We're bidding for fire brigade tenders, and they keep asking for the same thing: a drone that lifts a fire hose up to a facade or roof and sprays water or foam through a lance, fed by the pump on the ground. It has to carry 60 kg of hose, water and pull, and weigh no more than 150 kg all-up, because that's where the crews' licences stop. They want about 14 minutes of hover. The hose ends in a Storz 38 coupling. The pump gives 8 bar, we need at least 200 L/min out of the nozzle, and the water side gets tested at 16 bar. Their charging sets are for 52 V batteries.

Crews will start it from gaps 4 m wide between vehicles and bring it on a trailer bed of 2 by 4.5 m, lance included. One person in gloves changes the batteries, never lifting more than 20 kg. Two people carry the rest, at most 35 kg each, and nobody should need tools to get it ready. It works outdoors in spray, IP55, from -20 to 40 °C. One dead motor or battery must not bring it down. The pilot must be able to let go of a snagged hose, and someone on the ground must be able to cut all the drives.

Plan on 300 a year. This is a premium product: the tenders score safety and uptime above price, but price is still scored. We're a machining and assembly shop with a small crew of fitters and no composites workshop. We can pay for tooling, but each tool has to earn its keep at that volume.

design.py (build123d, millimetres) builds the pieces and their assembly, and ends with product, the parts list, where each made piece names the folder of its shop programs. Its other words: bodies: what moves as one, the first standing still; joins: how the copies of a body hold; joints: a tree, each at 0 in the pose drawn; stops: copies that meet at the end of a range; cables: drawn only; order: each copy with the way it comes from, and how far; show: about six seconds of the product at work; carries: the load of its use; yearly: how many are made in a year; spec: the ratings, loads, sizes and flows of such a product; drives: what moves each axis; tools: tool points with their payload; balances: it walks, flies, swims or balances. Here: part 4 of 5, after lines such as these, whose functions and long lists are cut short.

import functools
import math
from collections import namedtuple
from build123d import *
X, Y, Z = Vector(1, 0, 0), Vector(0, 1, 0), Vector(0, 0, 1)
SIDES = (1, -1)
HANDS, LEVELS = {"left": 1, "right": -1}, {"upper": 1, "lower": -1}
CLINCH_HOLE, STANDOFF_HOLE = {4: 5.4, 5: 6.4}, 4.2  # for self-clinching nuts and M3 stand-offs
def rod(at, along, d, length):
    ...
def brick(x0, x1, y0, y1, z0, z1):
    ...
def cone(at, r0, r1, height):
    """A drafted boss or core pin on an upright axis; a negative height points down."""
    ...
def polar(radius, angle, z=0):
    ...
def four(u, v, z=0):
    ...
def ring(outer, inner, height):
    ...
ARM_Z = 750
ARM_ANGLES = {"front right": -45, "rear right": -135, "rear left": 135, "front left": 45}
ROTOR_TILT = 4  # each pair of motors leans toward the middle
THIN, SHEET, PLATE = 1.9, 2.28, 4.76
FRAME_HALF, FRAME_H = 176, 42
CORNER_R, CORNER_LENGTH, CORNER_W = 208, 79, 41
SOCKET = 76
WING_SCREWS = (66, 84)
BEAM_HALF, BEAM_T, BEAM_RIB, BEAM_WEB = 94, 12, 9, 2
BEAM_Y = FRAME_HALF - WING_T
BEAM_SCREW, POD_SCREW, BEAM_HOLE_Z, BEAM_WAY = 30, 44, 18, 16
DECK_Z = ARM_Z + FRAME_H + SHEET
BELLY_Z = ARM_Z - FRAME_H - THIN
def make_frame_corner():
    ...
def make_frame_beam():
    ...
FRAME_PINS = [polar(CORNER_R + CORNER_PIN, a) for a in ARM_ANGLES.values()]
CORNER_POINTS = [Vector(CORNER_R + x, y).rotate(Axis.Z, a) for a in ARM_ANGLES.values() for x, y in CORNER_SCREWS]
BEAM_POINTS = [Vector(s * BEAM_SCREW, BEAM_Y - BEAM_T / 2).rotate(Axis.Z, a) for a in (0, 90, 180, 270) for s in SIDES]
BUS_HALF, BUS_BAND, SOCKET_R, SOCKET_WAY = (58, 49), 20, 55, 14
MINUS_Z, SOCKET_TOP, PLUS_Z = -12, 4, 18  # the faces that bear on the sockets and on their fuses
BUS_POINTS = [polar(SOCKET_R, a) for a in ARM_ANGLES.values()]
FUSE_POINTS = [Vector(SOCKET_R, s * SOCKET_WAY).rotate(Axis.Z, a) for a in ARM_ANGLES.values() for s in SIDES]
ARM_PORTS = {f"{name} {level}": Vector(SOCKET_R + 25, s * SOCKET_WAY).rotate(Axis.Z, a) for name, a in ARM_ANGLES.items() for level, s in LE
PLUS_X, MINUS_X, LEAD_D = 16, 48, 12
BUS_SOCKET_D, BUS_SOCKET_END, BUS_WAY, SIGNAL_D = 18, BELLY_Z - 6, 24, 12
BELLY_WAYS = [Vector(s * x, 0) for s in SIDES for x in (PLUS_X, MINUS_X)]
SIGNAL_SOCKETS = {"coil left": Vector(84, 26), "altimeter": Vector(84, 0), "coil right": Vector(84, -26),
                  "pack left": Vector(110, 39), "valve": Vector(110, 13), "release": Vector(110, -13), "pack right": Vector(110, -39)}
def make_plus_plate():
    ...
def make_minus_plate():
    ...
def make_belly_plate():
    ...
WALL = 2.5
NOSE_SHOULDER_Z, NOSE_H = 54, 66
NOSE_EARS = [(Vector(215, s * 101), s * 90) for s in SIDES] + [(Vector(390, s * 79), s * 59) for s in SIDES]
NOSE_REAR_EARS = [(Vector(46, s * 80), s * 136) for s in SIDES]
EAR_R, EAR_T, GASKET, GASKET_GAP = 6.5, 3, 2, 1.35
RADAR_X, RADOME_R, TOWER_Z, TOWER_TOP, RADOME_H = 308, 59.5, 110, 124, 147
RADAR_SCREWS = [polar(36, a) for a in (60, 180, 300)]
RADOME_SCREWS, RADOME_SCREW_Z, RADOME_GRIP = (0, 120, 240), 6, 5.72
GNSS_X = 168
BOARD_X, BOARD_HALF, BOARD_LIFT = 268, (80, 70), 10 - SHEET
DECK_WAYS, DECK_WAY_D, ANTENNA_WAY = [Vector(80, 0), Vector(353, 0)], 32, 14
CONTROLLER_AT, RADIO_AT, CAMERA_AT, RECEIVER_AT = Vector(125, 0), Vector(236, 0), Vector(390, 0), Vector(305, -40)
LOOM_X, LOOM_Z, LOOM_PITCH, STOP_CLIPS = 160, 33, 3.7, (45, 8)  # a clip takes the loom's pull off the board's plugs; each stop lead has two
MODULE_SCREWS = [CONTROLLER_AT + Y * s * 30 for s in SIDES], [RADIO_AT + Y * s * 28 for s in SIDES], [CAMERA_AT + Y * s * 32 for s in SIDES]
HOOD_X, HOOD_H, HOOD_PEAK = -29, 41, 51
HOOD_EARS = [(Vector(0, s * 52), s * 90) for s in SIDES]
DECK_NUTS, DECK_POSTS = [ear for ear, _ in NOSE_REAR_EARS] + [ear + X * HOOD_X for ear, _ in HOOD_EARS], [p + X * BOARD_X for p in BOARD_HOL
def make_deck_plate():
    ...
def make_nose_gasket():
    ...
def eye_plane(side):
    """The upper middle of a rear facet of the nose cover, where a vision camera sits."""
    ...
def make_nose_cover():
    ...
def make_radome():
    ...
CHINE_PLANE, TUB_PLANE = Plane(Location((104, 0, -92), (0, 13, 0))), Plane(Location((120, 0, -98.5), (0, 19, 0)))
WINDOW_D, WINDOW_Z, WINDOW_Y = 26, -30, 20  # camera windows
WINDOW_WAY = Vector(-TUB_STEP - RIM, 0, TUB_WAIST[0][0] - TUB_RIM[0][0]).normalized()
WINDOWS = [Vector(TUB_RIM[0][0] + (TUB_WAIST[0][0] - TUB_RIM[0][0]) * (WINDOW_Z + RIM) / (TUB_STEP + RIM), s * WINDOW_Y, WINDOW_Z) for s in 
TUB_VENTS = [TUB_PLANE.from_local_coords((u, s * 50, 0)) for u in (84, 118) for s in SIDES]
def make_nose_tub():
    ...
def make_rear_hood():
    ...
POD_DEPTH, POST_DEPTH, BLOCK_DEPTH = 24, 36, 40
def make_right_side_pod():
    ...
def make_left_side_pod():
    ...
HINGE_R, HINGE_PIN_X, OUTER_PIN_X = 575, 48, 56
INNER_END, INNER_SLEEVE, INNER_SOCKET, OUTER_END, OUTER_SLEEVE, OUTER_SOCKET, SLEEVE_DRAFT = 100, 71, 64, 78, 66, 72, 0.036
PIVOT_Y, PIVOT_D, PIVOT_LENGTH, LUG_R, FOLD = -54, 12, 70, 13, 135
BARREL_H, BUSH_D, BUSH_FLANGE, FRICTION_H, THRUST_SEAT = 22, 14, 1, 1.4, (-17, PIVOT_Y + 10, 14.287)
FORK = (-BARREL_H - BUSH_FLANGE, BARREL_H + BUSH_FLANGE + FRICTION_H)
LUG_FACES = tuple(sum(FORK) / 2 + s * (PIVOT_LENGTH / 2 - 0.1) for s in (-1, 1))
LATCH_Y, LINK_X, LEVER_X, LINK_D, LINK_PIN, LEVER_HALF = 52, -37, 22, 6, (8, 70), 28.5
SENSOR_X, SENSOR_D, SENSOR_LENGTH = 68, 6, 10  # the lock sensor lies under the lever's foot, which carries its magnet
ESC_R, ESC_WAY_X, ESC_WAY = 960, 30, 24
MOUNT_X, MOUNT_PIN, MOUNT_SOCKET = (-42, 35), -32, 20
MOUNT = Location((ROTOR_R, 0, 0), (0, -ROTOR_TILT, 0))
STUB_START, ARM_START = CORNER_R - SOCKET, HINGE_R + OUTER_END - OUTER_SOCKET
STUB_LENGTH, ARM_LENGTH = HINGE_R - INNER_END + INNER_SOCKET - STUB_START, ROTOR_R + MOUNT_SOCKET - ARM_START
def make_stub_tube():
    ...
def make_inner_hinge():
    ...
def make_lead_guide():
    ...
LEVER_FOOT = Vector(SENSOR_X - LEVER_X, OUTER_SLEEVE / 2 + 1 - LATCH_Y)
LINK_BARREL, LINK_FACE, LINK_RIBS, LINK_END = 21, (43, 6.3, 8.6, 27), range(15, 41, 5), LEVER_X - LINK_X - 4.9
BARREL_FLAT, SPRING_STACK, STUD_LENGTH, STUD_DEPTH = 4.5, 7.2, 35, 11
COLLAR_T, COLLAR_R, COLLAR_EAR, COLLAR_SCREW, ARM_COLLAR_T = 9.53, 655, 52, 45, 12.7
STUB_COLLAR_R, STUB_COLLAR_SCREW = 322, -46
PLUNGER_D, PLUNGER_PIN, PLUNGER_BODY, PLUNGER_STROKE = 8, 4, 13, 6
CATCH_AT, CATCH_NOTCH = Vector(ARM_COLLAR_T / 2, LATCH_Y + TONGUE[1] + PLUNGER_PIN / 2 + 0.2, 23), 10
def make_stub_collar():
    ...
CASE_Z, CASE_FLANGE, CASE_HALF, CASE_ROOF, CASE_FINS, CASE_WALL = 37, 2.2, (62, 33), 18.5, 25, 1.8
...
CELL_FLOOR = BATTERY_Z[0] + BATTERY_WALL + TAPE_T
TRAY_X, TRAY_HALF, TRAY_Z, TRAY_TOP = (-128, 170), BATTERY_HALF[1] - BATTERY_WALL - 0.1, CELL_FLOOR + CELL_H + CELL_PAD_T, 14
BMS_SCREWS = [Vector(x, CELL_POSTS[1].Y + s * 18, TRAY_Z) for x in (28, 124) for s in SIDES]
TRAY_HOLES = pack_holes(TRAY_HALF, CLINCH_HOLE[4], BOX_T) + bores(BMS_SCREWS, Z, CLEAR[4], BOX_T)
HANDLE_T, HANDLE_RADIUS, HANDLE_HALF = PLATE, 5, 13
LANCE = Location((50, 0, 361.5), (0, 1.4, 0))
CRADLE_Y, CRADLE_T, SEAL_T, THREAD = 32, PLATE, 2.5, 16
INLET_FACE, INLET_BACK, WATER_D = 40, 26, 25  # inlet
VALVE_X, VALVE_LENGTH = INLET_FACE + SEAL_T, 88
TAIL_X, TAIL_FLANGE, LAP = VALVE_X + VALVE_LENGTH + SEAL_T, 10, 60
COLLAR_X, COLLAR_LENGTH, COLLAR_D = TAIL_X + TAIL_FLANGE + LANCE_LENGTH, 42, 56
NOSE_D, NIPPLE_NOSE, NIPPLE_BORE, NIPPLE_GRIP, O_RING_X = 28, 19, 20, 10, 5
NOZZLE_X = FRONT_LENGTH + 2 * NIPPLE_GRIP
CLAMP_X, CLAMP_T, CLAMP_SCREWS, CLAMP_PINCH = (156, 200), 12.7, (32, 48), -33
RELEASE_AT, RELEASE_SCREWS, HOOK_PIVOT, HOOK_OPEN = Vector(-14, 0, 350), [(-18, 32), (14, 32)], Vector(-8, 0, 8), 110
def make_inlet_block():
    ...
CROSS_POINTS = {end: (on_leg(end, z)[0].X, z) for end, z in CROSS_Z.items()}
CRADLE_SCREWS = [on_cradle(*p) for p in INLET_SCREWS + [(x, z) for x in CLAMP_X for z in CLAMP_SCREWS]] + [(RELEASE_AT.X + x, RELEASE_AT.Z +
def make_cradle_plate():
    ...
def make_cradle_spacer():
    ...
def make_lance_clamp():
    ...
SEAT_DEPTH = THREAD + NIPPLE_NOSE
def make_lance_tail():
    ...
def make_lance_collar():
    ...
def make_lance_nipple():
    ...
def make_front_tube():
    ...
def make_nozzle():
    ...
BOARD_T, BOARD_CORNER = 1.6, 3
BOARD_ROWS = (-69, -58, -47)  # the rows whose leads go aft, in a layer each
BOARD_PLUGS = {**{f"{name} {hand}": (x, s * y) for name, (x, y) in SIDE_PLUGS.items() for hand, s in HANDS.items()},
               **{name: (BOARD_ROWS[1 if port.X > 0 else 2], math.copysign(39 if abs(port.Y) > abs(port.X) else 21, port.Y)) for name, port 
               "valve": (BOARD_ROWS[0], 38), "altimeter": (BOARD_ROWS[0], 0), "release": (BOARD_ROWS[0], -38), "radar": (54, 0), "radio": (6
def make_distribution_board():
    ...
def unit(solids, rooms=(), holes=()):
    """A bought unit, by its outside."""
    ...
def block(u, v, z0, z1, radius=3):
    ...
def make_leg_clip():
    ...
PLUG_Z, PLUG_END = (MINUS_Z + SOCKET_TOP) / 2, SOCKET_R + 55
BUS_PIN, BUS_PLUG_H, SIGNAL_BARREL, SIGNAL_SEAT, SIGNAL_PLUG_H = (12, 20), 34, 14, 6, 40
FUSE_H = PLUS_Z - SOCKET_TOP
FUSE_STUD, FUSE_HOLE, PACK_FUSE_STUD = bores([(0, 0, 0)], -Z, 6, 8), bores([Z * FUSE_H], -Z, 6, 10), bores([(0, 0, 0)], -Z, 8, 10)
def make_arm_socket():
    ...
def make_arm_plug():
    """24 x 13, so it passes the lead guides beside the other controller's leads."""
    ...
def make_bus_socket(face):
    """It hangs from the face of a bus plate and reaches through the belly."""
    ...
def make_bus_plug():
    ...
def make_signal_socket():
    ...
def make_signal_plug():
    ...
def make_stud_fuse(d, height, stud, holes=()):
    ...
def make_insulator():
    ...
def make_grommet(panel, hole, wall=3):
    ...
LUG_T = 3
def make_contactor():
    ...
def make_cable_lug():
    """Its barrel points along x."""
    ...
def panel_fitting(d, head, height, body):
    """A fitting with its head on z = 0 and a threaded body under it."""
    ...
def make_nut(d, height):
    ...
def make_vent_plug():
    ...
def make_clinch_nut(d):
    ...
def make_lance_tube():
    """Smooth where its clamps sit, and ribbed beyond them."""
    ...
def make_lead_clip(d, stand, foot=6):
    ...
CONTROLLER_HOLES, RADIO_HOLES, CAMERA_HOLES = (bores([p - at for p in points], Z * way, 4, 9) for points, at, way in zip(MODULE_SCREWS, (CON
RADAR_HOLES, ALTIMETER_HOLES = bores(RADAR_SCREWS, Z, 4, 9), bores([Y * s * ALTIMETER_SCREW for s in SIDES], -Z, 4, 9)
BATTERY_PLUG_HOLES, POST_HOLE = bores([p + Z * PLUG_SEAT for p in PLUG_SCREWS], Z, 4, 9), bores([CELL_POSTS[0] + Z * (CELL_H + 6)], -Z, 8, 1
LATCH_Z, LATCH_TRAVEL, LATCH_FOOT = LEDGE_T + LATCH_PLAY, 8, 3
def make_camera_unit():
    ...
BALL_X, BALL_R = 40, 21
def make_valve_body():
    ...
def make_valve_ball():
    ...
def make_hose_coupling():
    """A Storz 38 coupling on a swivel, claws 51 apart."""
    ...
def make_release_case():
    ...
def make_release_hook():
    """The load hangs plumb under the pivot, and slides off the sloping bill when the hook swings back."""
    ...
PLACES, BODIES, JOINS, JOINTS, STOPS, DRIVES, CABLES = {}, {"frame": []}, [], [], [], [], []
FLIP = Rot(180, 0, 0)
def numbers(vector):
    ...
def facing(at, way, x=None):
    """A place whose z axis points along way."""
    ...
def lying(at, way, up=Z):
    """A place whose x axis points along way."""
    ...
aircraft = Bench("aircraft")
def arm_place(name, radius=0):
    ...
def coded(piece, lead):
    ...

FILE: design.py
def build_centre_frame():
    hinges = {}
    aircraft.put("Belly plate", Z * BELLY_Z)
    for name, angle in ARM_ANGLES.items():
        stub = aircraft.group(f"{name} stub", arm_place(name))
        corner = stub.put("Frame corner", X * CORNER_R)
        pipe = stub.put("Stub tube", X * STUB_START, X, SOCKET + 5, glue=corner)
        stub.put("Stub collar", X * STUB_COLLAR_R, X, 240, clamp=pipe)
        stub.fasten("Cap screw M4x16 thread lock", [(STUB_COLLAR_R + COLLAR_T / 2, 8, STUB_COLLAR_SCREW)], Y)
        hinges[name] = stub.put("Inner hinge", X * HINGE_R, X, INNER_SOCKET + 5, glue=pipe)
        stub.put("Lead guide", facing(X * HINGE_R, -X), X, 35, glue=hinges[name])
        for s in SIDES:
            stub.fasten("Set screw M6x12 thread lock", [(HINGE_R - HINGE_PIN_X, 0, s * 38)], Z * s)
        aircraft.fit(stub, Z)
    for angle in (0, 90, 180, 270):
        turn = Pos(0, 0, ARM_Z) * Rot(0, 0, angle)
        beam = aircraft.group(f"beam {angle}", turn * Pos(0, BEAM_Y))
        beam.put("Frame beam")
        if angle == 90:
            beam.put("Stop button", facing(Z * BEAM_HOLE_Z, Y), Y, 40)
            beam.put("Stop button nut", facing((0, -BEAM_WEB, BEAM_HOLE_Z), -Y, X), -Y, 40)
        else:
            beam.put("Beam grommet", facing(Z * BEAM_HOLE_Z, -Y), -Y, 10)
        aircraft.fit(beam, Z, 90)
        aircraft.fasten("Button screw M5x12 thread lock", [Vector(s * a, FRAME_HALF, ARM_Z).rotate(Axis.Z, angle) for s in SIDES for a in WING_SCREWS], Y.rotate(Axis.Z, angle))
    shared = bracket_points(1) + bracket_points(-1)
    aircraft.fasten("Button screw M6x16 thread lock", [p + Z * BELLY_Z for p in FRAME_PINS if p not in shared], -Z)
    aircraft.fasten("Button screw M6x12 thread lock", [p + Z * BELLY_Z for p in CORNER_POINTS + BEAM_POINTS if p not in shared], -Z)
    for p in BELLY_WAYS:
        aircraft.put("Belly grommet", p + Z * BELLY_Z, Z, 10)
    aircraft.step([aircraft.copy(coded("Signal socket", lead), p + Z * (BELLY_Z + THIN)) for lead, p in SIGNAL_SOCKETS.items()], Z, 20)
    aircraft.step([aircraft.copy("Socket nut", facing(p + Z * BELLY_Z, -Z)) for p in SIGNAL_SOCKETS.values()], -Z, 16)
    bus = aircraft.group("bus", Pos(0, 0, ARM_Z))

    def bus_plate(bench, pole, x, z):
        bench.put(f"{pole} plate", Z * z)
        bench.step([bench.copy(f"{pole} socket", (s * x, 0, z)) for s in SIDES], -Z)
        bench.fasten("Button screw M8x12 thread lock", [(s * x, 0, z + SHEET) for s in SIDES], Z)

    bus_plate(bus, "Minus", MINUS_X, MINUS_Z - SHEET)
    for angle in ARM_ANGLES.values():
        bus.put("Arm socket", Rot(0, 0, angle) * Pos(SOCKET_R, 0), Z, 40)
    bus.step([bus.copy("Insulator", p - Z * FRAME_H) for p in BUS_POINTS], -Z, 16)
    bus.step([bus.copy("Arm fuse", p + Z * SOCKET_TOP) for p in FUSE_POINTS], Z, 14)
    plus = bus.group("plus plate")
    bus_plate(plus, "Plus", PLUS_X, PLUS_Z)
    bus.fit(plus, Z, 70)
    bus.fasten("Button screw M6x10 thread lock", [p + Z * (PLUS_Z + SHEET) for p in FUSE_POINTS], Z)
    aircraft.fit(bus, Z, 90)
    aircraft.fasten("Button screw M6x12 thread lock", [p + Z * BELLY_Z for p in BUS_POINTS], -Z)
    return hinges


def build_nose():
    deck = aircraft.group("deck", Pos(0, 0, DECK_Z))
    sheet = deck.put("Deck plate", -Z * SHEET)
    for p in DECK_NUTS:
        deck.put("Clinch nut M4", facing(p - Z * SHEET, -Z), -Z, 10, press=sheet)
    for p in DECK_POSTS:
        deck.put("Board stand-off", p - Z * SHEET, -Z, 12, press=sheet)
    deck.step([deck.copy("Deck grommet", p - Z * SHEET) for p in DECK_WAYS], Z, 10)
    for piece, at, points, side in zip(("Flight controller", "Radio module", "Camera unit"), (CONTROLLER_AT, RADIO_AT, CAMERA_AT), MODULE_SCREWS, (1, -1, -1)):
        deck.put(piece, at - Z * SHEET * (side < 0), Z * side)
        deck.fasten("Button screw M4x10 locking patch", [p - Z * SHEET * (side > 0) for p in points], -Z * side)
    deck.put("Cut-off receiver", RECEIVER_AT - Z * SHEET, -Z, glue=sheet)
    deck.put("Loom clip", X * LOOM_X, Z, glue=sheet)
    for p in four(*STOP_CLIPS, -SHEET):
        deck.put("Lead clip", facing(p, -Z, X), -Z, glue=sheet)
    deck.put("Distribution board", (BOARD_X, 0, BOARD_LIFT), Z)
    deck.fasten("Button screw M3x6 locking patch", [p + Z * (BOARD_LIFT + BOARD_T) for p in DECK_POSTS], Z)
    deck.put("Satellite antenna", X * HOOD_X, Z, glue=sheet)
    aircraft.fit(deck, Z, 70)
    aircraft.fasten("Button screw M6x16 thread lock", [p + Z * DECK_Z for p in FRAME_PINS], Z)
    aircraft.fasten("Button screw M6x12 thread lock", [p + Z * DECK_Z for p in CORNER_POINTS + BEAM_POINTS], Z)
    aircraft.put("Nose gasket", Z * DECK_Z, Z, 40)

    top = aircraft.group("nose cover", Pos(0, 0, DECK_Z))
    cover = top.put("Nose cover")
    top.put("Radar", (RADAR_X, 0, TOWER_TOP), Z)
    top.fasten("Button screw M4x10 locking patch", [p + Vector(RADAR_X, 0, TOWER_TOP - WALL) for p in RADAR_SCREWS], -Z)
    top.put("Radome", (RADAR_X, 0, TOWER_Z), Z, RADOME_H)
    for a in RADOME_SCREWS:
        top.bolt("Button screw M3x12", [polar(RADOME_R - 0.04, a, TOWER_Z + RADOME_SCREW_Z) + X * RADAR_X], polar(1, a), RADOME_GRIP)
    top.put("Satellite antenna", (GNSS_X, 0, NOSE_H), Z, glue=cover)
    for s in SIDES:
        top.put("Vision camera", eye_plane(s).offset(0.08).location, eye_plane(s).z_dir, glue=cover)
    aircraft.fit(top, Z, 70)
    aircraft.fasten("Button screw M4x10 locking patch", [at + Z * (DECK_Z + GASKET_GAP + EAR_T) for at, _ in NOSE_REAR_EARS], Z)

    under = aircraft.group("nose tub", Pos(0, 0, DECK_Z - SHEET))
    tub = under.put("Nose tub")
    for piece, p in zip(("Camera window", "Thermal window"), WINDOWS):
        under.put(piece, facing(p, -WINDOW_WAY), WINDOW_WAY, 10, glue=tub)
    for p in TUB_VENTS:
        under.put("Nose vent", facing(p, -TUB_PLANE.z_dir, TUB_PLANE.x_dir), -TUB_PLANE.z_dir, 10, glue=tub)
    aircraft.fit(under, -Z, 100)
    aircraft.bolt("Button screw M4x16", [at + Z * (DECK_Z + GASKET_GAP + EAR_T) for at, _ in NOSE_EARS], Z, GASKET_GAP + 2 * EAR_T + SHEET)

    aircraft.put("Rear hood", (HOOD_X, 0, DECK_Z), Z, 50)
    aircraft.fasten("Button screw M4x8 locking patch", [at + Vector(HOOD_X, 0, DECK_Z + EAR_T) for at, _ in HOOD_EARS], Z)
    for hand, s in HANDS.items():
        pod = aircraft.group(f"{hand} pod", facing((0, s * FRAME_HALF, ARM_Z), Y * s, X))
        pod.put("Link antenna", (14, -s * BEAM_HOLE_Z, BLOCK_DEPTH - WALL), -Z, 50, glue=pod.put(f"{hand.title()} side pod"))
        aircraft.fit(pod, Y * s)
        aircraft.fasten("Button screw M4x35 locking patch", [(a * POD_SCREW, s * (FRAME_HALF + POD_DEPTH), ARM_Z) for a in SIDES], Y * s)

def build_landing_frame():
    for hand, s in HANDS.items():
        side = aircraft.group(f"{hand} side")
        bracket = side.put(f"{hand.title()} landing bracket", (0, s * TOP_TUBE.Y, TOP_TUBE.Z))
        side.put(f"Rear {hand} leg", Location(), -X, 115, clamp=bracket)
        side.put("Skid tube", (SKID_X[0], s * SKID.Y, SKID.Z), X, 110)
        side.put(f"Front {hand} leg", Location(), X, 115, clamp=bracket)
        side.fasten("Cap screw M5x30 thread lock", [(x, s * (TOP_TUBE.Y - PINCH_JAW), TOP_TUBE.Z + PINCH_Z) for x, _ in TRUSS_BOLTS], -Y * s)
        side.put(f"{hand.title()} side bracket", facing(Y * s * TRUSS_Y, Y * s, X), Y * s, 25)
        side.fasten("Button screw M6x16 thread lock", [(x, s * (TRUSS_Y + TRUSS_T), z) for x, z in TRUSS_BOLTS], Y * s)
        for end, turn in (("front", 0), ("rear", 180)):
            place = Pos(foot_x(end), s * FOOT_Y, FOOT_Z) * Rot(0, 0, turn)
            foot = side.group(f"{end} {hand} foot", place)
            foot.put("Foot pad", -Z * (FOOT_SOLE + PAD_T), -Z, glue=foot.put("Foot"))
            side.fit(foot, -Z)
            side.put("Foot clamp", place, Z, 20, clamp=f"{end.title()} {hand} leg-1")
            side.bolt("Button screw M4x16", [foot.at(p + Z * (FOOT_GAP + CLAMP_EAR)) for p in FOOT_SCREWS], Z, FOOT_GAP + CLAMP_EAR - NUT_SEAT)
        aircraft.fit(side, -Z)
        aircraft.fasten("Button screw M6x16 thread lock", [p + Z * (BELLY_Z - BRACKET_FOOT) for p in bracket_points(s)], -Z)
        for z in (STAY_Z, EYE_Z):
            aircraft.put("Leg clip", leg_clip_plane(z, s).location, clamp=f"Rear {hand} leg-1")
            aircraft.steps[-1]["in_place"] = "opened"
    out = -leg_clip_plane(STAY_Z, 1).y_dir
    stay, eyes = ([leg_clip_plane(z, s).from_local_coords((CLIP_EYE, 0)) + out * (CLIP_TAB / 2) for s in SIDES] for z in (STAY_Z, EYE_Z))
    aircraft.put("Rear stay", lying(stay[1] + out * (STAY_D / 2) - Y * STAY_END, Y, out), out)
    aircraft.bolt("Button screw M5x30", [p + out * STAY_D for p in stay], out, STAY_D + CLIP_TAB)
    aircraft.bolt("Button screw M5x12", eyes, out, CLIP_TAB)

    box = aircraft.group("power box", Pos(0, 0, BOX_Z))
    shell = box.put("Power box")
    for x, s in zip(BOX_X, SIDES):
        for a in SIDES:
            box.put("Clinch nut M4", facing((x + s * BOX_T, a * BOX_LID_SCREW[0], BOX_H - BOX_LID_SCREW[1]), X * s), X * s, 10, press=shell)
        box.put("Lead clip", facing((s * BOX_LEAD_X, s * CLIP_Y, 0), -Z, Y), -Z, glue=shell)
        for bolt_x, z in BOX_BOLTS:
            box.put("Clinch nut M5", facing((bolt_x, s * (TRUSS_Y - BOX_T), z - BOX_Z), -Y * s), -Y * s, 10, press=shell)
    box.put("Bundle clip", facing((BOX_X[1], 0, BOX_RUN_Z - 10), X, Z), X, glue=shell)
    for p in BOX_FLOOR_WAYS:
        box.put("Box grommet", p, Z, 10)
    for s in SIDES:
        at = Vector(s * (BOX_LEAD_X - POLE), s * CONTACTOR_Y, BOX_T)
        studs = [at + Vector(0, a * CONTACTOR_STUD, CONTACTOR_H) for a in SIDES]
        box.put("Contactor", at, Z, 80)
        box.step([box.copy("Cable lug", lying(p, Y * a)) for p, a in zip(studs, SIDES)], Z, 50)
        box.fasten("Button screw M8x12 thread lock", [p + Z * LUG_T for p in studs], Z)
    box.fasten("Button screw M5x10 thread lock", BOX_FLOOR_SCREWS, -Z)
    box.put("Altimeter radar", ALTIMETER_AT, -Z)
    box.fasten("Button screw M4x8 locking patch", [p + Z * BOX_T for p in ALTIMETER_SCREWS], Z)
    lid = box.group("power box lid", Pos(0, 0, BOX_H))
    lid.put("Power box lid")
    for p in BOX_LID_WAYS:
        lid.put("Lid grommet", p, Z, 10)
    box.fit(lid, Z)
    for x, s in zip(LID_X, SIDES):
        box.fasten("Button screw M4x8 locking patch", [(x, a * BOX_LID_SCREW[0], BOX_H - BOX_LID_SCREW[1]) for a in SIDES], -X * s)
    aircraft.fit(box, -Z, 100)  # wired and shut on the bench
    for s in SIDES:
        aircraft.fasten("Button screw M5x12 thread lock", [(x, s * (TRUSS_Y + TRUSS_T), z) for x, z in BOX_BOLTS], Y * s)
        aircraft.put("Vent plug", facing((BOX_VENT[0], s * TRUSS_Y, BOX_Z + BOX_VENT[1]), Y * s), Y * s, 15, snap=shell)
    from_behind = [[0, 0, -BUS_PIN[1] - 4], [-500, 0, 0]]
    aircraft.step([aircraft.copy(coded("Signal plug", lead), p + Z * (BELLY_Z + THIN - SIGNAL_SEAT)) for lead, p in SIGNAL_SOCKETS.items()], path=from_behind)
    for x, socket in ((MINUS_X, "Minus socket-1"), (PLUS_X, "Plus socket-1"), (-PLUS_X, "Plus socket-2"), (-MINUS_X, "Minus socket-2")):
        aircraft.put("Bus plug", (x, 0, BUS_SOCKET_END), snap=socket)
        aircraft.reroute(from_behind)


def build_lance():
    along = lambda x: facing(X * x, X, Y)
    lance = aircraft.group("lance", LANCE)
    lance.put("Inlet block")
    lance.put("Bonded seal", facing(-Z * INLET_FACE, -Z), -Z, 10)
    lance.put("Hose coupling", -Z * (INLET_FACE + SEAL_T), -Z, 25)
    lance.put("Bonded seal", along(INLET_FACE), X, 10)
    valve = lance.step([lance.copy("Valve body", X * VALVE_X), lance.copy("Valve ball", X * (VALVE_X + BALL_X), "valve")], X, 25)
    lance.hinge("valve", "frame", X * (VALVE_X + BALL_X), range=[0, 90])
    DRIVES.append({"joint": "valve", "by": valve, "rated": 6, "peak": 10, "speed": 45})
    lance.put("Bonded seal", along(TAIL_X - SEAL_T), X, 10)
    barrel = lance.group("lance tube")
    pipe = barrel.put("Lance tube", along(TAIL_X + TAIL_FLANGE))
    for x in CLAMP_X[::-1]:
        barrel.put("Lance clamp", X * x, -X, x - TAIL_X, clamp=pipe)
    barrel.put("Lance tail", along(TAIL_X), -X, LAP + 5, glue=pipe)
    lance.fit(barrel, X, 25)
    lance.fasten("Cap screw M6x25 thread lock", [(x, 14, CLAMP_PINCH) for x in CLAMP_X], Y)
    lance.put("Lance collar", along(COLLAR_X), X, LAP + 5, glue=pipe)
    front = lance.group("front tube", Pos(COLLAR_X + COLLAR_LENGTH, 0))
    thin = front.put("Front tube", X * NIPPLE_GRIP)
    for x, way in ((0, X), (NOZZLE_X, -X)):
        front.put("Lance nipple", facing(X * x, way, Y), -way, 45, glue=thin)
        front.put("Nipple O-ring", facing(X * x + way * (O_RING_X - SEAT_DEPTH), way), -way, 10)
    front.put("Nozzle", along(NOZZLE_X), X, SEAT_DEPTH + 5)
    lance.fit(front, X, SEAT_DEPTH + 5)

    cradle = aircraft.group("cradle")
    for s in SIDES:
        cradle.put("Cradle plate", facing((0, s * CRADLE_Y + CRADLE_T * (s > 0), 0), -Y, X), Y * s)
    for end, (x, z) in CROSS_POINTS.items():
        bolts, length = gusset_plane(end, 1).z_dir, cross_length(end)
        spacer = cradle.put("Cradle spacer", lying((x, -CRADLE_Y, z), Y, bolts), Z, 50)
        cradle.put(f"{end.title()} cross tube", lying((x, -length / 2, z), Y, bolts), Y, length, glue=spacer)
    cradle.fit(lance, -Z, 140)
    release = cradle.step([cradle.copy("Hose release", RELEASE_AT), cradle.copy("Release hook", RELEASE_AT + HOOK_PIVOT, "release")], Z, 120)
    cradle.hinge("release", "frame", RELEASE_AT + HOOK_PIVOT, Y, range=[0, HOOK_OPEN])
    DRIVES.append({"joint": "release", "by": release, "rated": 16, "peak": 24, "speed": 25})
    for s in SIDES:
        cradle.fasten("Button screw M6x16 thread lock", [(x, s * (CRADLE_Y + CRADLE_T), z) for x, z in CRADLE_SCREWS], Y * s)
    aircraft.fit(cradle, -Z, 120)
    for end in CROSS_Z:
        for s in SIDES:
            joint = gusset_plane(end, s)
            out = joint.z_dir * math.copysign(1, joint.z_dir.X * joint.origin.X)
            aircraft.step([aircraft.copy("Crush sleeve", lying(joint.from_local_coords(p) - out * (LEG_D / 2), out, Y)) for p in gusset_points(end)], out, LEG_D + 4)
            for way in SIDES:
                piece = "Tube strap" if out.dot(joint.z_dir) * way > 0 else f"{end.title()} gusset"
                aircraft.put(piece, joint.location * Pos(0, 0, way * LEG_D / 2 - THIN * (way < 0)), joint.z_dir * way, 15)
            corner, far, *along = (joint.from_local_coords(p) + out * (LEG_D / 2) for p in gusset_points(end))
            aircraft.bolt("Button screw M6x45", [p + out * THIN for p in (corner, *along)], out, LEG_D + 2 * THIN)
            aircraft.fasten("Plain washer M6", [far], out)
            aircraft.bolt("Button screw M6x45", [far + out * 1.6], out, 1.6 + LEG_D + THIN)


def build_batteries():
    for turn, hand in ((0, "left"), (180, "right")):
        bay = aircraft.group(f"{hand} bay", Pos(CARRIER_X, 0, CARRIER_Z) * Rot(0, 0, turn) * Pos(0, CARRIER_Y))
        out, name = leg_normal(1), f"{hand} battery"
        seats = [Vector(s * RAIL_BOLT_X, RAIL_SEAT.Y, RAIL_SEAT.Z) for s in SIDES]
        bay.step([bay.copy("Crush sleeve", lying(p, -out, X)) for p in seats], out, LEG_D + 4)
        bay.put("Carrier rail", Location(), out)
        bay.bolt("Button screw M6x45", [p + out * THIN for p in seats], out, THIN + LEG_D, ("Plain washer M6", 1.6))
        bay.put("Battery carrier", Location(), Y, 60)
        bay.bolt("Button screw M6x45", [(s * SKID_BOLT, SKID.Y - CARRIER_Y, CARRIER_WALL - CARRIER_H) for s in SIDES], Z, CARRIER_WALL + LEG_D)
        shelf = CARRIER_FLANGE + THIN
        bay.put("Key plate", Location(), Z)
        bay.bolt("Button screw M5x16", [p + Z * SHEET for p in KEY_BOLTS], Z, shelf + SHEET)
        bay.put("Battery socket", (BATTERY_PLUG_X, SHELF_Y, 0), Z)
        bay.bolt("Button screw M5x20", [p + Z * 5 for p in SOCKET_BOLTS], Z, shelf + 5)

        pack = bay.group(name, body=name)
        case = pack.put("Battery case")
        floor = CELL_FLOOR
        tape = pack.put("Foam tape", Z * (floor - TAPE_T), Z, 270, glue=case)
        stack, (plus, minus) = pack.group(f"{name} cells", Pos(0, 0, floor)), CELL_POSTS
        cells = stack.put("Cell stack")
        stack.put("Pack fuse", POST_HOLE[0].at, Z, 15)
        for s in SIDES:
            stack.put("Cell buffer", facing((s * CELL_HALF[0], 0, CELL_H / 2), X * s, Z), X * s, glue=cells)
            stack.put("Cell pad", facing((0, s * CELL_HALF[1], CELL_H / 2), Y * s, X), Y * s, glue=cells)
        pack.fit(stack, Z, 275)
        JOINS.append([cells, tape, "glue"])
        board = pack.group(f"{name} board")
        tray = board.put("Board tray")
        for h in TRAY_HOLES[:2 * len(PACK_SCREW_X)]:
            board.put("Clinch nut M4", facing(h.at + h.along * BOX_T, h.along), h.along, 10, press=tray)
        board.put("Management board", (0, minus.Y, TRAY_Z + BOX_T), Z)
        board.fasten("Button screw M4x8 locking patch", BMS_SCREWS, -Z)
        board.put("Cell pad", (sum(TRAY_X) / 2, -22, TRAY_Z - CELL_PAD_T), -Z, glue=tray)
        pack.fit(board, Z)
        top = pack.group(f"{name} lid")
        top.put("Battery lid")
        top.put("Battery handle", Z * LID_H, Z)
        top.bolt("Button screw M5x16", [(s * HANDLE_SCREW, 0, LID_H + HANDLE_T) for s in SIDES], Z, HANDLE_T + BATTERY_WALL, ("Large washer M5", 1.2))
        top.put("Plug gasket", (BATTERY_PLUG_X, 0, LID_H), Z)
        top.put("Battery plug", X * BATTERY_PLUG_X, Z, 60)
        under = [p + Vector(BATTERY_PLUG_X, 0, LID_H - BATTERY_WALL) for p in PLUG_SCREWS]
        top.fasten("Plain washer M4", under, -Z)
        top.fasten("Button screw M4x10 locking patch", [p - Z * 0.8 for p in under], -Z)
        for piece, at in (("Relief vent", RELIEF_AT), ("Charge button", GAUGE_AT)):
            top.put(piece, at, Z)
            top.put("Lid nut", facing(at - Z * BATTERY_WALL, -Z), -Z)
        pack.fit(top, Z)
        for s in SIDES:
            pack.fasten("Button screw M4x8 locking patch", [(x, s * (LID_SKIRT + 0.08), PACK_SCREW_Z) for x in PACK_SCREW_X], Y * s)
        bay.fit(pack, Z, 280)
        run, low = Z * (floor + CELL_H + PACK_RUN), TRAY_Z + 4.5
        into_plug = lambda x, z: [Vector(BATTERY_PLUG_X + x, PLUG_Y, h) for h in (z, PLUG_SEAT)]
        pack.cable(LEAD_D, "red", [plus + run + X * 13, *into_plug(-POLE, run.Z)])
        pack.cable(LEAD_D, "black", [minus + run + X * 10, (BMS_X[0] - 10, minus.Y, run.Z)])
        pack.cable(LEAD_D, "black", [(BMS_X[1], minus.Y - 10, run.Z), *into_plug(POLE, run.Z)])
        pack.cable(3.5, "grey", [(BATTERY_PLUG_X, minus.Y - 26, low), *into_plug(0, low)])
        pack.cable(2.5, "grey", [GAUGE_AT - Z * 22, GAUGE_AT - Z * 34, (-105, 8, LID_H - 34), (-85, 8, low), (BMS_X[0] - 15, 8, low)])

        latch = bay.step([bay.copy("Latch case", Y * SHELF_Y), bay.copy("Battery latch", Y * SHELF_Y, f"{name} latch")], Z, 70)
        bay.bolt("Button screw M5x20", [p + Z * LATCH_FOOT for p in LATCH_BOLTS], Z, shelf + LATCH_FOOT)
        bay.slide(f"{name} latch", "frame", (0, SHELF_Y, LATCH_Z), -Y, LATCH_TRAVEL, holds_by=latch)
        bay.slide(name, "frame", (0, 0, 0), Z, 270, comes_out=True, holds_by="hand", after={f"{name} latch": LATCH_TRAVEL})
        aircraft.steps += bay.steps


AZIMUTHS = {"front right": (21, 86), "rear right": (349, 354), "rear left": (345, 276), "front left": (308, 15)}
TEETERS = {"front right": (-2, -2), "rear right": (0.5, 1.5), "rear left": (-2, -1), "front left": (1.5, -2)}
SPIN = {"front right": 1, "rear right": -1, "rear left": 1, "front left": -1}
BLADE_SWING, LEVER_OPEN, LINK_OPEN = 92, 100, 125  # the open latch lies back on the stub, clear of the next arm's folded tip
PARKED, RUNNING, PARK = {}, {}, {"upper": 75, "lower": 90}  # the upper blades are stowed a little outward, clear of the nose


def rotor_pose(name, side):
    """The seat of a motor, and where its propeller points on the arm."""
    return MOUNT * (FLIP if side < 0 else Location()) * Pos(0, 0, MOUNT_Z), AZIMUTHS[name][side < 0] - ARM_ANGLES[name]


def build_motor(arm, name, level, side):
    rotor, (seat, azimuth) = f"{name} {level} rotor", rotor_pose(name, side)
    motor = arm.group(f"{name} {level} motor", seat)
    bearing = lambda z: motor.step([motor.copy("Bearing outer ring", Z * z), motor.copy("Bearing inner ring", Z * z, rotor)], -Z, z + BEARING_W + 3)
    base = motor.put("Motor base")
    motor.put("Bearing wave spring", Z * (BEARING_TOP - PRELOAD_H), -Z, BEARING_TOP + 3)
    floating = bearing(FLOAT_Z)
    motor.put("Bearing spacer", Z * (FIXED_Z + BEARING_W), -Z, 45, rotor)
    motor.put("Bore circlip", Z * GROOVE_Z[1], -Z, 22)
    fixed = bearing(FIXED_Z)
    motor.put("Bore circlip", Z * (FIXED_Z - CIRCLIP_T[0]), -Z, 10)
    motor.put("Lip seal", Z * (TOWER_H - LIP_W), Z, 10, press=base)
    stator = motor.put("Stator", Location(), Z, 60, glue=base)
    bell = motor.group(f"{name} {level} bell", Rot(0, 0, side * azimuth), rotor)
    casting = bell.put("Motor bell")
    shaft = bell.put("Motor shaft", Location(), -Z, 35, press=casting)
    magnets = bell.put("Magnet ring", Location(), -Z, glue=bell.put("Rotor ring", Location(), -Z, 15, glue=casting))
    motor.fit(bell, Z, 65)
    motor.put("Shaft circlip", Z * (FIXED_Z - CIRCLIP_T[1]), -Z, 10, rotor, snap=shaft)
    JOINS.extend([[floating[1], shaft, "press"], [fixed[1], shaft, "glue"], [fixed[0], base, "glue"]])
    arm.fit(motor, Z.rotate(Axis.Y, -ROTOR_TILT) * side, 20)
    foot = arm.group("motor screws", seat)
    foot.step([foot.copy("Cap screw M6x12 thread lock", p) for p in four(MOTOR_SCREW, MOTOR_SCREW, FOOT_T)], Z, 90)
    arm.steps += foot.steps
    motor.hinge(rotor, arm.body, Z * STATOR_Z, Z * side)
    DRIVES.append({"joint": rotor, "by": [stator, magnets], "rated": 15, "peak": 35, "speed": 1800 * 6})
    PARKED[rotor], RUNNING[rotor] = (PARK[level] - azimuth + 180) % 360 - 180, SPIN[name] * side


def build_propeller(arm, name, level, side):
    rotor, (seat, azimuth) = f"{name} {level} rotor", rotor_pose(name, side)
    stack = arm.group(rotor, seat * Rot(0, 0, side * azimuth), rotor)
    teeter, pin, parked = f"{name} {level} teeter", Z * (BELL_HUB[1] + TEETER_Z), TEETERS[name][side < 0]
    bushed = stack.group(f"{name} {level} post", Pos(0, 0, BELL_HUB[1]))
    post = bushed.put("Hub post")
    for s in SIDES:
        bushed.put("Teeter bush", facing((0, s * POST_HALF, TEETER_Z), -Y * s), Y * s, TEETER_BUSH_LENGTH + 4, press=post)
    stack.fit(bushed, Z, 15)
    stack.fasten("Cap screw M6x20 thread lock", four(HUB_SCREW, HUB_SCREW, BELL_HUB[1] + POST_FOOT), Z)
    pad = stack.put("Teeter pad", Z * BELL_HUB[1], Z)
    hub = stack.group(f"{name} {level} propeller", Pos(pin) * Rot(0, parked, 0) * Pos(0, 0, HUB_LIFT - TEETER_Z), teeter)
    top, root = HUB_TOP, HUB_T + (HUB_GAP + side * ROOT_FLOAT) / 2  # the wave washer lies under the blade, and presses it the way of its lift
    on_pivots = lambda piece, z: hub.step([hub.copy(piece, p + Z * z) for p in PIVOTS], Z)
    against = lambda plate_side, height: HUB_T + (HUB_GAP - height) * (plate_side > 0)

    def lined(bench, piece, plate_side):
        """A plate with its thrust washers, which are bonded on so that their PTFE faces do the sliding."""
        sheet = bench.put(piece, Z * (HUB_T + HUB_GAP) * (plate_side > 0))
        for p in PIVOTS:
            bench.put("Blade washer" if plate_side == side else "Blade ring", p + Z * against(plate_side, THRUST_T), -Z * plate_side, glue=sheet)
        return sheet

    inner_plate = lined(hub, "Hub plate", -1)
    stack.hinge(teeter, rotor, pin, Y, range=[-TEETER - parked, TEETER - parked], holds_by=[pad, inner_plate])
    on_pivots("Blade sleeve", top / 2)
    joints, hand = [f"{name} {level} blade {k}" for k in (1, 2)], "Blade CCW" if RUNNING[rotor] > 0 else "Blade CW"
    layers = [lambda: on_pivots("Wave spring washer", against(-side, WAVE_H)),
              lambda: [hub.put(hand, Pos(p + Z * root) * Rot(0, 0, 180 * k) * (FLIP if side < 0 else Location()), Z, body=joints[k]) for k, p in enumerate(PIVOTS)]]
    springs, blades = [lay() for lay in layers[::side]][::side]
    for k, spring in enumerate(springs):
        hub.hinge(joints[k], teeter, PIVOTS[k] + Z * root, Z * side, range=[-BLADE_SWING, BLADE_SWING], holds_by=[spring, blades[k]])
        PARKED[joints[k]] = 90 - 180 * k
    clamp = hub.group(f"{name} {level} clamp")
    lined(clamp, "Blade clamp", 1)
    hub.fit(clamp, Z, 30)
    hub.fasten("Flange screw M8x45", [p + Z * top for p in PIVOTS], Z)  # the flanges bridge the spigots' holes
    hub.fasten("Flange nut M8", PIVOTS, -Z)
    if side > 0:
        hub.put("Hub cover", Z * top, Z)
        hub.fasten("Button screw M4x8 locking patch", [(s * HUB_COVER_SCREW, 0, top + HUB_COVER_FOOT) for s in SIDES], Z)
    stack.fit(hub, Z, 45)
    head = pin + Y * (TEETER_LENGTH / 2 - 0.1)
    stack.put("Teeter screw", facing(head, Y), Y, 70, teeter)
    stack.fasten("Lock nut M6", [head - Y * TEETER_LENGTH], -Y, teeter)
    arm.steps += stack.steps


SLACK_X, SLACK_R, SLACK_TURNS = (160, 460), 22, 3


def slack(y, z, phase):
    """In the stub the leads lie in a loose twist, which pays out 140 where the folded hinge takes 120."""
    points, count = [], 6 * SLACK_TURNS
    for k in range(count + 1):
        home, wide = Vector(0, y, z), (Y * SLACK_R).rotate(Axis.X, phase)
        spot = home + (wide - home) * (min(k, count - k, 3) / 3)
        points.append(spot.rotate(Axis.X, 60 * k) + X * (SLACK_X[0] + (SLACK_X[1] - SLACK_X[0]) * k / count))
    return points


def from_plug(plug_y, plug_z, y, z, phase):
    """A lead from its place in an arm plug to its place in the hinge."""
    return [(PLUG_END, plug_y, plug_z), (PLUG_END + 6, plug_y, plug_z), (SLACK_X[0] - 12, y, z), *slack(y, z, phase), (HINGE_R - INNER_END, y, z)]

def build_arm(name, inner, socket):
    body = f"{name} arm"
    arm = aircraft.group(body, arm_place(name), body)
    pivot, pin, barrel = Vector(HINGE_R, PIVOT_Y), Vector(HINGE_R + LINK_X, LATCH_Y), Vector(HINGE_R + LEVER_X, LATCH_Y)
    uncaught = {f"{name} catch": PLUNGER_STROKE}
    unlatched = {**uncaught, f"{name} lever": LEVER_OPEN}
    outer = arm.put("Outer hinge", X * HINGE_R)
    bushes = [arm.put("Hinge bush", facing(pivot + Z * s * BARREL_H, Z * s), Z * s, 30, press=outer) for s in SIDES]
    pipe = arm.put("Arm tube", X * ARM_START, X, OUTER_SOCKET + 5, glue=outer)
    sensor = Vector(HINGE_R + SENSOR_X, OUTER_SLEEVE / 2 - 0.3)
    arm.put("Lock sensor", facing(sensor, -Y), Y, 15, glue=outer)
    arm.put("Lead guide", facing(X * HINGE_R, X), -X, 35, glue=outer)
    arm.put("Tube plug", facing(X * (ARM_START + ARM_LENGTH - 8), X), X, 15, glue=pipe)
    JOINS.append([arm.put("Motor mount", MOUNT, X, 85), pipe, "glue"])
    tip = arm.group("tip", MOUNT)
    for s in SIDES:
        arm.fasten("Set screw M6x12 thread lock", [(HINGE_R + OUTER_PIN_X, 0, s * 36.5)], Z * s)
        tip.fasten("Set screw M6x20 thread lock", [(MOUNT_PIN, 0, s * (MOUNT_Z - 4))], Z * s)
    tip.put("Mount cover", facing(X * COVER_X, X, Y), X, COVER_LENGTH)
    tip.step([tip.copy("Button screw M4x10 locking patch", facing((MOUNT_X[1] + WALL, 0, s * COVER_SCREW_Z), X)) for s in SIDES], X)
    arm.steps += tip.steps
    for level, s in LEVELS.items():
        build_motor(arm, name, level, s)
    saddles = []
    for level, s in LEVELS.items():  # the phase leads are clamped to each board before its case goes on
        housing = arm.group(f"{name} {level} housing", Pos(ESC_R, 0) * Rot(90 - 90 * s, 0, 0))
        saddle = housing.put("Controller saddle", Location(), Z, 40, clamp=pipe)
        saddles.append(saddle)
        housing.put("Feed seal", (ESC_WAY_X, 0, FEED_SEAL_Z), Z, 15, press=saddle)
        housing.put("Controller gasket", Z * SADDLE_Z[1], Z)
        case = housing.group(f"{name} {level} controller", Pos(0, 0, CASE_Z))
        shell = case.put("Controller case")
        case.step([case.copy("Phase grommet", facing((CASE_HALF[0] - 2.02, y, PHASE_Z), X)) for y in PHASE_Y], X, 8)
        case.put("Controller board", Z * ESC_BOARD_Z, -Z, glue=shell)  # potted to the finned roof
        housing.fit(case, Z)
        arm.steps += housing.steps

        feed, way = arm.group("leads", Rot(90 - 90 * s, 0, 0), "frame"), ESC_R + ESC_WAY_X
        for (d, (x, y, _)), colour, z, lift, phase in zip(FEEDS, ("red", "black", "grey"), (5, 5, 11.5), (0, 0, 4.5), (30, 150, 90)):
            inboard = from_plug(SOCKET_WAY + y, s * PLUG_Z + lift, y, z, phase)
            feed.cable(d, colour, [*inboard, (HINGE_R + 150, y, z), (way + x, y, z), (way + x, y, CASE_Z + ESC_BOARD_Z)], {len(inboard): body})
        for y in PHASE_Y:
            leaving = [(ESC_R + x, y, s * (CASE_Z + PHASE_Z)) for x in (55, 72)]
            arm.cable(PHASE_D, "black", leaving + [(MOUNT * Pos(-64, y, s * (MOUNT_Z + z))).position for z in (-6, STATOR_Z - 5)])
    arm.bolt("Cap screw M5x90", [p + X * ESC_R for p in four(*ESC_BOLTS, CASE_Z + CASE_FLANGE)], Z, 2 * (CASE_Z + CASE_FLANGE))
    for s in SIDES:
        arm.put("Controller fairing", facing((ESC_R, s * SADDLE_WAIST, 0), Y * s, X), Y * s, 20, glue=saddles)
    for level, s in LEVELS.items():
        build_propeller(arm, name, level, s)

    root = aircraft.group(name, arm_place(name))
    root.fit(arm, X, 30)
    friction = root.put("Hinge disc spring", pivot + Z * (FORK[1] - FRICTION_H), -Y, 30)
    root.put("Hinge screw", pivot + Z * LUG_FACES[1], Z, 100)
    root.put("Lock nut M10", facing(pivot + Z * (LUG_FACES[1] - PIVOT_LENGTH), -Z), -Z, 30)
    latch = root.group(f"{name} latch", body=f"{name} link")
    lever = latch.put("Latch lever", barrel, body=f"{name} lever")
    latch.put("Lock magnet", facing(barrel + LEVER_FOOT, Y), -Y, 10, f"{name} lever", glue=lever)
    latch.put("Latch barrel", barrel, Z, 2 * LEVER_HALF + 5)
    latch.put("Disc springs", facing(barrel + X * BARREL_FLAT, X), -Y, 25)
    latch.put("Preload nut", facing(barrel + X * (BARREL_FLAT + SPRING_STACK), X, Z), -Y, 25)
    stud = latch.group(f"{name} link and stud")
    link = stud.put("Latch link", pin)
    stud.put("Link stud", facing(pin + X * (LINK_END + STUD_LENGTH - STUD_DEPTH), X), X, STUD_DEPTH + 4)
    latch.fit(stud, -X, 40)
    root.fit(latch, path=[numbers(root.way(X * 2)), numbers(root.way(Y * 40))])
    root.put("Link pin", pin - Z * (LINK_PIN[1] / 2), Z, 80, press=inner)
    halves = [root.copy(piece, Pos(COLLAR_R, 0) * Rot(90 - 90 * s, 0, 0), body) for piece, s in (("Catch collar", 1), ("Arm collar", -1))]
    for half, s in zip(halves, SIDES):  # each half is laid on the tube and slid under the lever's tongue
        root.steps.append({"put": [half], "path": [numbers(root.way(X * 20)), numbers(root.way(Y * s * 40))]})
        JOINS.append([half, pipe, "clamp"])
    for s in SIDES:
        root.fasten("Cap screw M4x16 thread lock", [(COLLAR_R + ARM_COLLAR_T / 2, s * 9, s * COLLAR_SCREW)], Y * s, body)
    catch = CATCH_AT + X * COLLAR_R
    plunger = root.step([root.copy("Index plunger", catch, body), root.copy("Plunger pin", catch, f"{name} catch")], Z, 25)
    root.hinge(body, "frame", pivot, -Z, range=[0, FOLD], holds_by=[friction, bushes[0]], after={**unlatched, f"{name} link": LINK_OPEN})
    root.slide(f"{name} catch", body, catch, Z, PLUNGER_STROKE, holds_by=plunger)
    root.hinge(f"{name} link", "frame", pin, range=[0, LINK_OPEN], after=unlatched)
    root.hinge(f"{name} lever", f"{name} link", barrel, range=[0, LEVER_OPEN], holds_by=[lever, outer], after=uncaught)
    STOPS.extend([{"joint": body, "at": 0, "between": [outer, inner]}, {"joint": body, "at": FOLD, "between": [outer, inner]},
                  {"joint": f"{name} lever", "at": 0, "between": [lever, halves[0]]}, {"joint": f"{name} link", "at": 0, "between": [link, outer]}])
    for s in SIDES:
        root.put("Arm plug", (SOCKET_R, s * SOCKET_WAY, PLUG_Z), X, 12, snap=socket)
    inboard = from_plug(SOCKET_WAY, PLUG_Z - 4.5, 11, 0, 0)
    root.cable(2, "grey", [*inboard, (sensor.X - 20, 11, 0), (sensor.X, 11, 0), sensor - Y * SENSOR_LENGTH], {len(inboard): body})
    aircraft.steps += root.steps


# Supply rails
# 52 V (58.8 V full), 175 A a pack in a laden hover: cells, 400 A fuse and management board in the pack, plug, socket, 35 mm2 silicone leads, contactor with precharge, belly plugs, bus plates.
#   At its peak torque a motor gives 6600 W at 84 % efficiency, from a pack that has sagged to 46 V: 171 A a controller and 683 A a pack, for seconds.
#   Each controller limits its input to 175 A, which is 700 A a pack; the pack's path bears 800 A for 60 s.
#   Each controller has a 200 A fuse, a plug and a pair of 16 mm2 leads of its own, and drives its motor by three 10 mm2 phase leads (220 A peak).
#   The controllers find the rotor's angle from the windings; there are no brakes. Their PWM and CAN leads and the lock sensors go by the arm plugs to the board.
# 52 V, 2.2 A with every load on, to the board: from each pack's protected auxiliary contacts, with its return and CAN pair. Flight controller, payload, hose release, cut-off receiver and coil have fuses of their own.
#   The contactors are normally open. Each coil is fed by its own pack, through an opening contact of the stop button and one of the cut-off receiver; either of these cuts all eight drives.
#   A pulled pack or a broken lead opens that side's contactor, and the other pack lands the aircraft. The flight controller reads both loops, and can hold either contactor open.
# 52 V, 2 A from either pack: the hose release alone, with no converter in between; 0.65 A at its peak torque, 2 A at most while it starts.
# 12 V, four rails of 1 A: valve; top radar; camera and altimeter; radio.
# 5 V, four rails of 1 A: one from each pack for the flight controller and its antennas (0.7 A, either will do); cut-off receiver; vision cameras and lock sensors, behind five fuses (0.45 A).
# The camera sends its pictures to the radio by an Ethernet lead.
# Thin leads are sealed in their grommets with silicone, as are the nose tub's rim, the packs' lids and the power box's corners and lid; the sealant is not drawn
def lay_cables():
    cable, run, lid, plugged = aircraft.cable, BOX_Z + BOX_RUN_Z, BOX_Z + BOX_H, BUS_SOCKET_END - BUS_PLUG_H
    socket = lambda s, pole, out: Vector(CARRIER_X + s * (BATTERY_PLUG_X + pole), s * (CARRIER_Y + SHELF_Y - 11.5 - out), CARRIER_Z + 12)
    for s in SIDES:
        plus, minus, lug = s * (BOX_LEAD_X - POLE), s * (BOX_LEAD_X + POLE), CONTACTOR_STUD + LUG_REACH
        rising = lambda pole, x: [socket(s, pole, 0), socket(s, pole, 25), (x, s * BOX_LEAD_Y, CARRIER_Z + 12), (x, s * BOX_LEAD_Y, run)]
        leaving = lambda x, to: [(x, -s * 12, run), (x, -s * 12, lid + 28), (s * to, 0, plugged - 22), (s * to, 0, plugged)]
        cable(LEAD_D, "red", [*rising(-POLE, plus), (plus, s * (CONTACTOR_Y + lug), run)])
        cable(LEAD_D, "red", [(plus, s * (CONTACTOR_Y - lug), run), *leaving(plus, PLUS_X)])
        cable(LEAD_D, "black", [*rising(POLE, minus), *leaving(minus + s * 4, MINUS_X)])

    way, board = DECK_WAYS[0], DECK_Z + BOARD_LIFT + BOARD_T

    def from_board(plug, d, onward):
        """From a plug on the board, through the loom clip, over the flight controller and down through the deck."""
        x, y = BOARD_PLUGS[plug]
        row, layer = sorted(v for name, (u, v) in BOARD_PLUGS.items() if u == x and "controller" not in name), BOARD_ROWS.index(x) - 1
        gap, high = way + Vector(-layer, row.index(y) - (len(row) - 1) / 2) * LOOM_PITCH, DECK_Z + LOOM_Z + layer * LOOM_PITCH
        cable(d, "black", [(BOARD_X + x, y, board), (BOARD_X + x, y, high), (LOOM_X + 18 - abs(gap.Y) / 2, gap.Y, high), gap + Z * high, *onward(gap)])

    for name, port in ARM_PORTS.items():
        level = ARM_Z + (35 if abs(port.Y) > port.X > 0 else 31)
        from_board(name, 3.5, lambda gap: [gap + Z * level, port + Z * level, port + Z * (ARM_Z + SOCKET_TOP)])
    for name, at in SIGNAL_SOCKETS.items():
        from_board(name, 3.5, lambda gap: [gap + Z * (ARM_Z + 18), at + Z * (ARM_Z - 20), at + Z * (BELLY_Z + THIN + 8)])
    under = BELLY_Z + THIN - SIGNAL_SEAT - SIGNAL_PLUG_H
    from_belly = lambda name, onward: cable(3.5, "black", [SIGNAL_SOCKETS[name] + Z * under, SIGNAL_SOCKETS[name] + Z * (under - 15), *onward])
    bundle = lambda x, y, z: [Vector(BOX_X[1] + 12 + x * 1.8, y * 1.8, h) for h in (lid + 10, z)]
    for hand, s in HANDS.items():
        (reach, y), clipped, button = STOP_CLIPS, ARM_Z + FRAME_H - CLIP_STAND, ARM_Z + BEAM_HOLE_Z
        from_board(f"stop {hand}", 2.5, lambda gap: [gap + Z * clipped, (reach + 22, gap.Y, clipped), (reach + 8, s * y, clipped), (-100, s * y, clipped), (-128, s * 4, button), (28 - BEAM_Y, s * 4, button)])
        entry, x, low, coil = THIN_WAYS[hand] + X * 2, s * BOX_LEAD_X, BOX_Z - CLIP_STAND, BOX_Z + 20
        from_belly(f"coil {hand}", [entry + Z * (lid + 25), entry + Z * coil, (s * 15, s * CONTACTOR_Y, coil), (s * 41, s * CONTACTOR_Y, coil)])
        from_belly(f"pack {hand}", [*bundle(-1, s, low), (x, s * 45, low), (x, s * 205, low), socket(s, 0, 25), socket(s, 0, 0)])
    entry = THIN_WAYS["left"] - X * 2
    from_belly("altimeter", [entry + Z * (lid + 20), entry + Z * (BOX_Z + 30), ALTIMETER_AT + Z * (BOX_Z + 30), ALTIMETER_AT + Z * BOX_Z])
    from_belly("valve", bundle(1, 1, (LANCE * Pos(VALVE_X + 20, 0, 86)).position.Z))
    from_belly("release", [*bundle(1, -1, BOX_Z - 14), (RELEASE_AT.X, 0, BOX_Z - 14), RELEASE_AT + Z * 44])

    deck = aircraft.group("leads", Pos(0, 0, DECK_Z))
    plug = lambda name, z=BOARD_LIFT + BOARD_T: Vector(*BOARD_PLUGS[name], z) + X * BOARD_X
    for hand in HANDS:
        deck.cable(3.5, "black", [plug(f"controller {hand}"), plug(f"controller {hand}", 21), (CONTROLLER_AT.X + 25, plug(f"controller {hand}").Y, 21)])
    deck.cable(4, "black", [plug("radar"), plug("radar", 40), (RADAR_X, 0, 80), (RADAR_X, 0, TOWER_TOP)])
    to_receiver = lambda y, dx: [(356, y, -34), RECEIVER_AT + Vector(dx, 0, -34), RECEIVER_AT + Vector(dx, 0, -SHEET - 14)]
    for name, y, onward in (("radio", -7, [(356, -7, -17), (RADIO_AT.X + 30, -7, -17)]), ("camera", 7, [(356, 7, -30), (CAMERA_AT.X - 18, 7, -30)]),
                            ("cut-off left", 2.3, to_receiver(2.3, -8)), ("cut-off right", -2.3, to_receiver(-2.3, 8))):
        deck.cable(3.2, "black", [plug(name), plug(name, 28), (356, y, 28), *onward])
    deck.cable(4, "blue", [(CAMERA_AT.X - 18, 16, -28), (RADIO_AT.X + 30, 16, -28)])
    deck.cable(2.5, "black", [(GNSS_X, 0, NOSE_H), (GNSS_X, 0, 52), (140, 28, 52), (140, 28, 24)])
    deck.cable(2.5, "black", [(HOOD_X, 0, 0), (HOOD_X, 0, -11), (way.X - 11, 0, -11), (way.X - 11, 0, 14), (way.X - 11, 18, 14), (100, 18, 14)])
    for s in SIDES:
        eye = eye_plane(s)
        deck.cable(2.5, "black", [eye.origin, eye.origin - eye.z_dir * 12, (112, s * 48, 12), (112, s * 36, 12)])
        z = BEAM_HOLE_Z - FRAME_H - SHEET
        deck.cable(2.5, "black", [(0, s * (FRAME_HALF + BLOCK_DEPTH - WALL - 8), z), (0, s * 120, z), (0, s * 70, z + 8), (120, s * 3, z + 8), (145, s * 3, z), (RADIO_AT.X - 30, s * 3, z)])


INNER_HINGES = build_centre_frame()
for NUMBER, ARM in enumerate(ARM_ANGLES, 1):
    build_arm(ARM, INNER_HINGES[ARM], f"Arm socket-{NUMBER}")
build_nose()
build_landing_frame()
build_lance()
build_batteries()
for JOINT in JOINTS:
    if JOINT["name"].endswith(" arm"):
        JOINT["after"] = {**PARKED, **JOINT["after"]}
lay_cables()


def copies(name, piece):
    return [piece.moved(place) for place in PLACES[name]]


if __name__ == "__main__":
    assembly = Compound(children=[
        *copies("Belly plate", make_belly_plate()),  # Belly plate
        *copies("Frame corner", make_frame_corner()),  # Frame corner
        *copies("Stub tube", make_stub_tube()),  # Stub tube
        *copies("Stub collar", make_stub_collar()),  # Stub collar
        *copies("Inner hinge", make_inner_hinge()),  # Inner hinge
        *copies("Lead guide", make_lead_guide()),  # Lead guide
        *copies("Lock sensor", unit([rod((0, 0, 0), Z, SENSOR_D, SENSOR_LENGTH)])),  # Lock sensor
        *copies("Frame beam", make_frame_beam()),  # Frame beam
        *copies("Beam grommet", make_grommet(BEAM_WEB, BEAM_WAY)),  # Beam grommet
        *copies("Stop button", panel_fitting(16, 30, 18, 28)),  # Stop button
        *copies("Stop button nut", make_nut(16, 3)),  # Stop button nut
        *copies("Belly grommet", make_grommet(THIN, BUS_WAY)),  # Belly grommet
        *copies("Signal socket", make_signal_socket()),  # Signal socket
        *copies("Signal socket B", make_signal_socket()),  # Signal socket B
        *copies("Signal socket C", make_signal_socket()),  # Signal socket C
        *copies("Signal socket D", make_signal_socket()),  # Signal socket D
        *copies("Signal socket P", make_signal_socket()),  # Signal socket P
        *copies("Socket nut", make_nut(SIGNAL_D, 3)),  # Socket nut
        *copies("Signal plug", make_signal_plug()),  # Signal plug
        *copies("Signal plug B", make_signal_plug()),  # Signal plug B
        *copies("Signal plug C", make_signal_plug()),  # Signal plug C
        *copies("Signal plug D", make_signal_plug()),  # Signal plug D
        *copies("Signal plug P", make_signal_plug()),  # Signal plug P
        *copies("Minus plate", make_minus_plate()),  # Minus plate
        *copies("Minus socket", make_bus_socket(MINUS_Z - SHEET)),  # Minus socket
        *copies("Plus socket", make_bus_socket(PLUS_Z)),  # Plus socket
        *copies("Bus plug", make_bus_plug()),  # Bus plug
        *copies("Arm socket", make_arm_socket()),  # Arm socket
        *copies("Insulator", make_insulator()),  # Insulator
        *copies("Arm fuse", make_stud_fuse(18, FUSE_H, FUSE_STUD, FUSE_HOLE)),  # Arm fuse
        *copies("Plus plate", make_plus_plate()),  # Plus plate
        *copies("Arm plug", make_arm_plug()),  # Arm plug
        *copies("Deck plate", make_deck_plate()),  # Deck plate
        *copies("Clinch nut M4", make_clinch_nut(4)),  # Clinch nut M4
        *copies("Clinch nut M5", make_clinch_nut(5)),  # Clinch nut M5
        *copies("Board stand-off", ring(STANDOFF_HOLE, 3, BOARD_LIFT + SHEET)),  # Board stand-off
        *copies("Deck grommet", make_grommet(SHEET, DECK_WAY_D)),  # Deck grommet
        *copies("Flight controller", unit([block(25, 36, 0, 24)], holes=CONTROLLER_HOLES)),  # Flight controller
        *copies("Radio module", unit([block(30, 36, -34, 0)], holes=RADIO_HOLES)),  # Radio module
        *copies("Camera unit", make_camera_unit()),  # Camera unit
        *copies("Cut-off receiver", unit([block(25, 18, -14, 0)])),  # Cut-off receiver
        *copies("Distribution board", make_distribution_board()),  # Distribution board
        *copies("Satellite antenna", revolved([(0, 0), (38, 0), (38, 11, 3), (20, 15, 20), (0, 15)])),  # Satellite antenna
        *copies("Nose gasket", make_nose_gasket()),  # Nose gasket
        *copies("Nose cover", make_nose_cover()),  # Nose cover
        *copies("Radar", unit([cone((0, 0, 0), 50, 47, 118)], holes=RADAR_HOLES)),  # Radar
        *copies("Radome", make_radome()),  # Radome
        *copies("Vision camera", revolved([(0, 0), (15, 0), (15, 3), (9, 7, 8), (0, 7)])),  # Vision camera
        *copies("Nose tub", make_nose_tub()),  # Nose tub
        *copies("Nose vent", unit([block(13, 10, 0, 14)], [brick(x, x + 2, -7, 7, 11, 14) for x in (-9, -5, -1, 3, 7)])),  # Nose vent
        *copies("Camera window", unit([rod((0, 0, 0), Z, WINDOW_D - 0.1, WALL)])),  # Camera window
        *copies("Thermal window", unit([rod((0, 0, 0), Z, WINDOW_D - 0.1, WALL)])),  # Thermal window
        *copies("Altimeter radar", unit([block(32, 36, -26, 0, 6)], holes=ALTIMETER_HOLES)),  # Altimeter radar
        *copies("Rear hood", make_rear_hood()),  # Rear hood
        *copies("Left side pod", make_left_side_pod()),  # Left side pod
        *copies("Right side pod", make_right_side_pod()),  # Right side pod
        *copies("Link antenna", unit([block(35, 6, -8, 0)])),  # Link antenna
        *copies("Left landing bracket", make_left_landing_bracket()),  # Left landing bracket
        *copies("Rear left leg", make_rear_left_leg()),  # Rear left leg
        *copies("Skid tube", make_skid_tube()),  # Skid tube
        *copies("Front left leg", make_front_left_leg()),  # Front left leg
        *copies("Left side bracket", make_left_side_bracket()),  # Left side bracket
        *copies("Right side bracket", make_right_side_bracket()),  # Right side bracket
        *copies("Foot", make_foot()),  # Foot
        *copies("Foot pad", make_foot_pad()),  # Foot pad
        *copies("Foot clamp", make_foot_clamp()),  # Foot clamp
        *copies("Right landing bracket", make_right_landing_bracket()),  # Right landing bracket
        *copies("Rear right leg", make_rear_right_leg()),  # Rear right leg
        *copies("Front right leg", make_front_right_leg()),  # Front right leg
        *copies("Rear stay", make_rear_stay()),  # Rear stay
        *copies("Power box", make_power_box()),  # Power box
        *copies("Lead clip", make_lead_clip(3.6, CLIP_STAND)),  # Lead clip
        *copies("Leg clip", make_leg_clip()),  # Leg clip
        *copies("Bundle clip", make_lead_clip(9, 12)),  # Bundle clip
        *copies("Loom clip", make_lead_clip(24, LOOM_Z, 9)),  # Loom clip
        *copies("Box grommet", make_grommet(BOX_T, BOX_WAY, 4)),  # Box grommet
        *copies("Lid grommet", make_grommet(BOX_LID_T, BOX_WAY, 4)),  # Lid grommet
        *copies("Contactor", make_contactor()),  # Contactor
        *copies("Cable lug", make_cable_lug()),  # Cable lug
        *copies("Vent plug", make_vent_plug()),  # Vent plug
        *copies("Power box lid", make_power_box_lid()),  # Power box lid
        *copies("Inlet block", make_inlet_block()),  # Inlet block
        *copies("Bonded seal", ring(42.9, 33.9, SEAL_T)),  # Bonded seal
        *copies("Hose coupling", make_hose_coupling()),  # Hose coupling
        *copies("Valve body", make_valve_body()),  # Valve body
        *copies("Valve ball", make_valve_ball()),  # Valve ball
        *copies("Lance tail", make_lance_tail()),  # Lance tail
        *copies("Lance tube", make_lance_tube()),  # Lance tube
        *copies("Lance clamp", make_lance_clamp()),  # Lance clamp
        *copies("Lance collar", make_lance_collar()),  # Lance collar
        *copies("Front tube", make_front_tube()),  # Front tube
        *copies("Lance nipple", make_lance_nipple()),  # Lance nipple
        *copies("Nipple O-ring", unit([Solid.make_torus(13, 1)])),  # Nipple O-ring
        *copies("Nozzle", make_nozzle()),  # Nozzle
        *copies("Cradle plate", make_cradle_plate()),  # Cradle plate
        *copies("Cradle spacer", make_cradle_spacer()),  # Cradle spacer
        *copies("Front cross tube", make_front_cross_tube()),  # Front cross tube
        *copies("Rear cross tube", make_rear_cross_tube()),  # Rear cross tube
        *copies("Hose release", make_release_case()),  # Hose release
        *copies("Release hook", make_release_hook()),  # Release hook
        *copies("Crush sleeve", make_crush_sleeve()),  # Crush sleeve
        *copies("Front gusset", make_front_gusset()),  # Front gusset
        *copies("Tube strap", make_tube_strap()),  # Tube strap
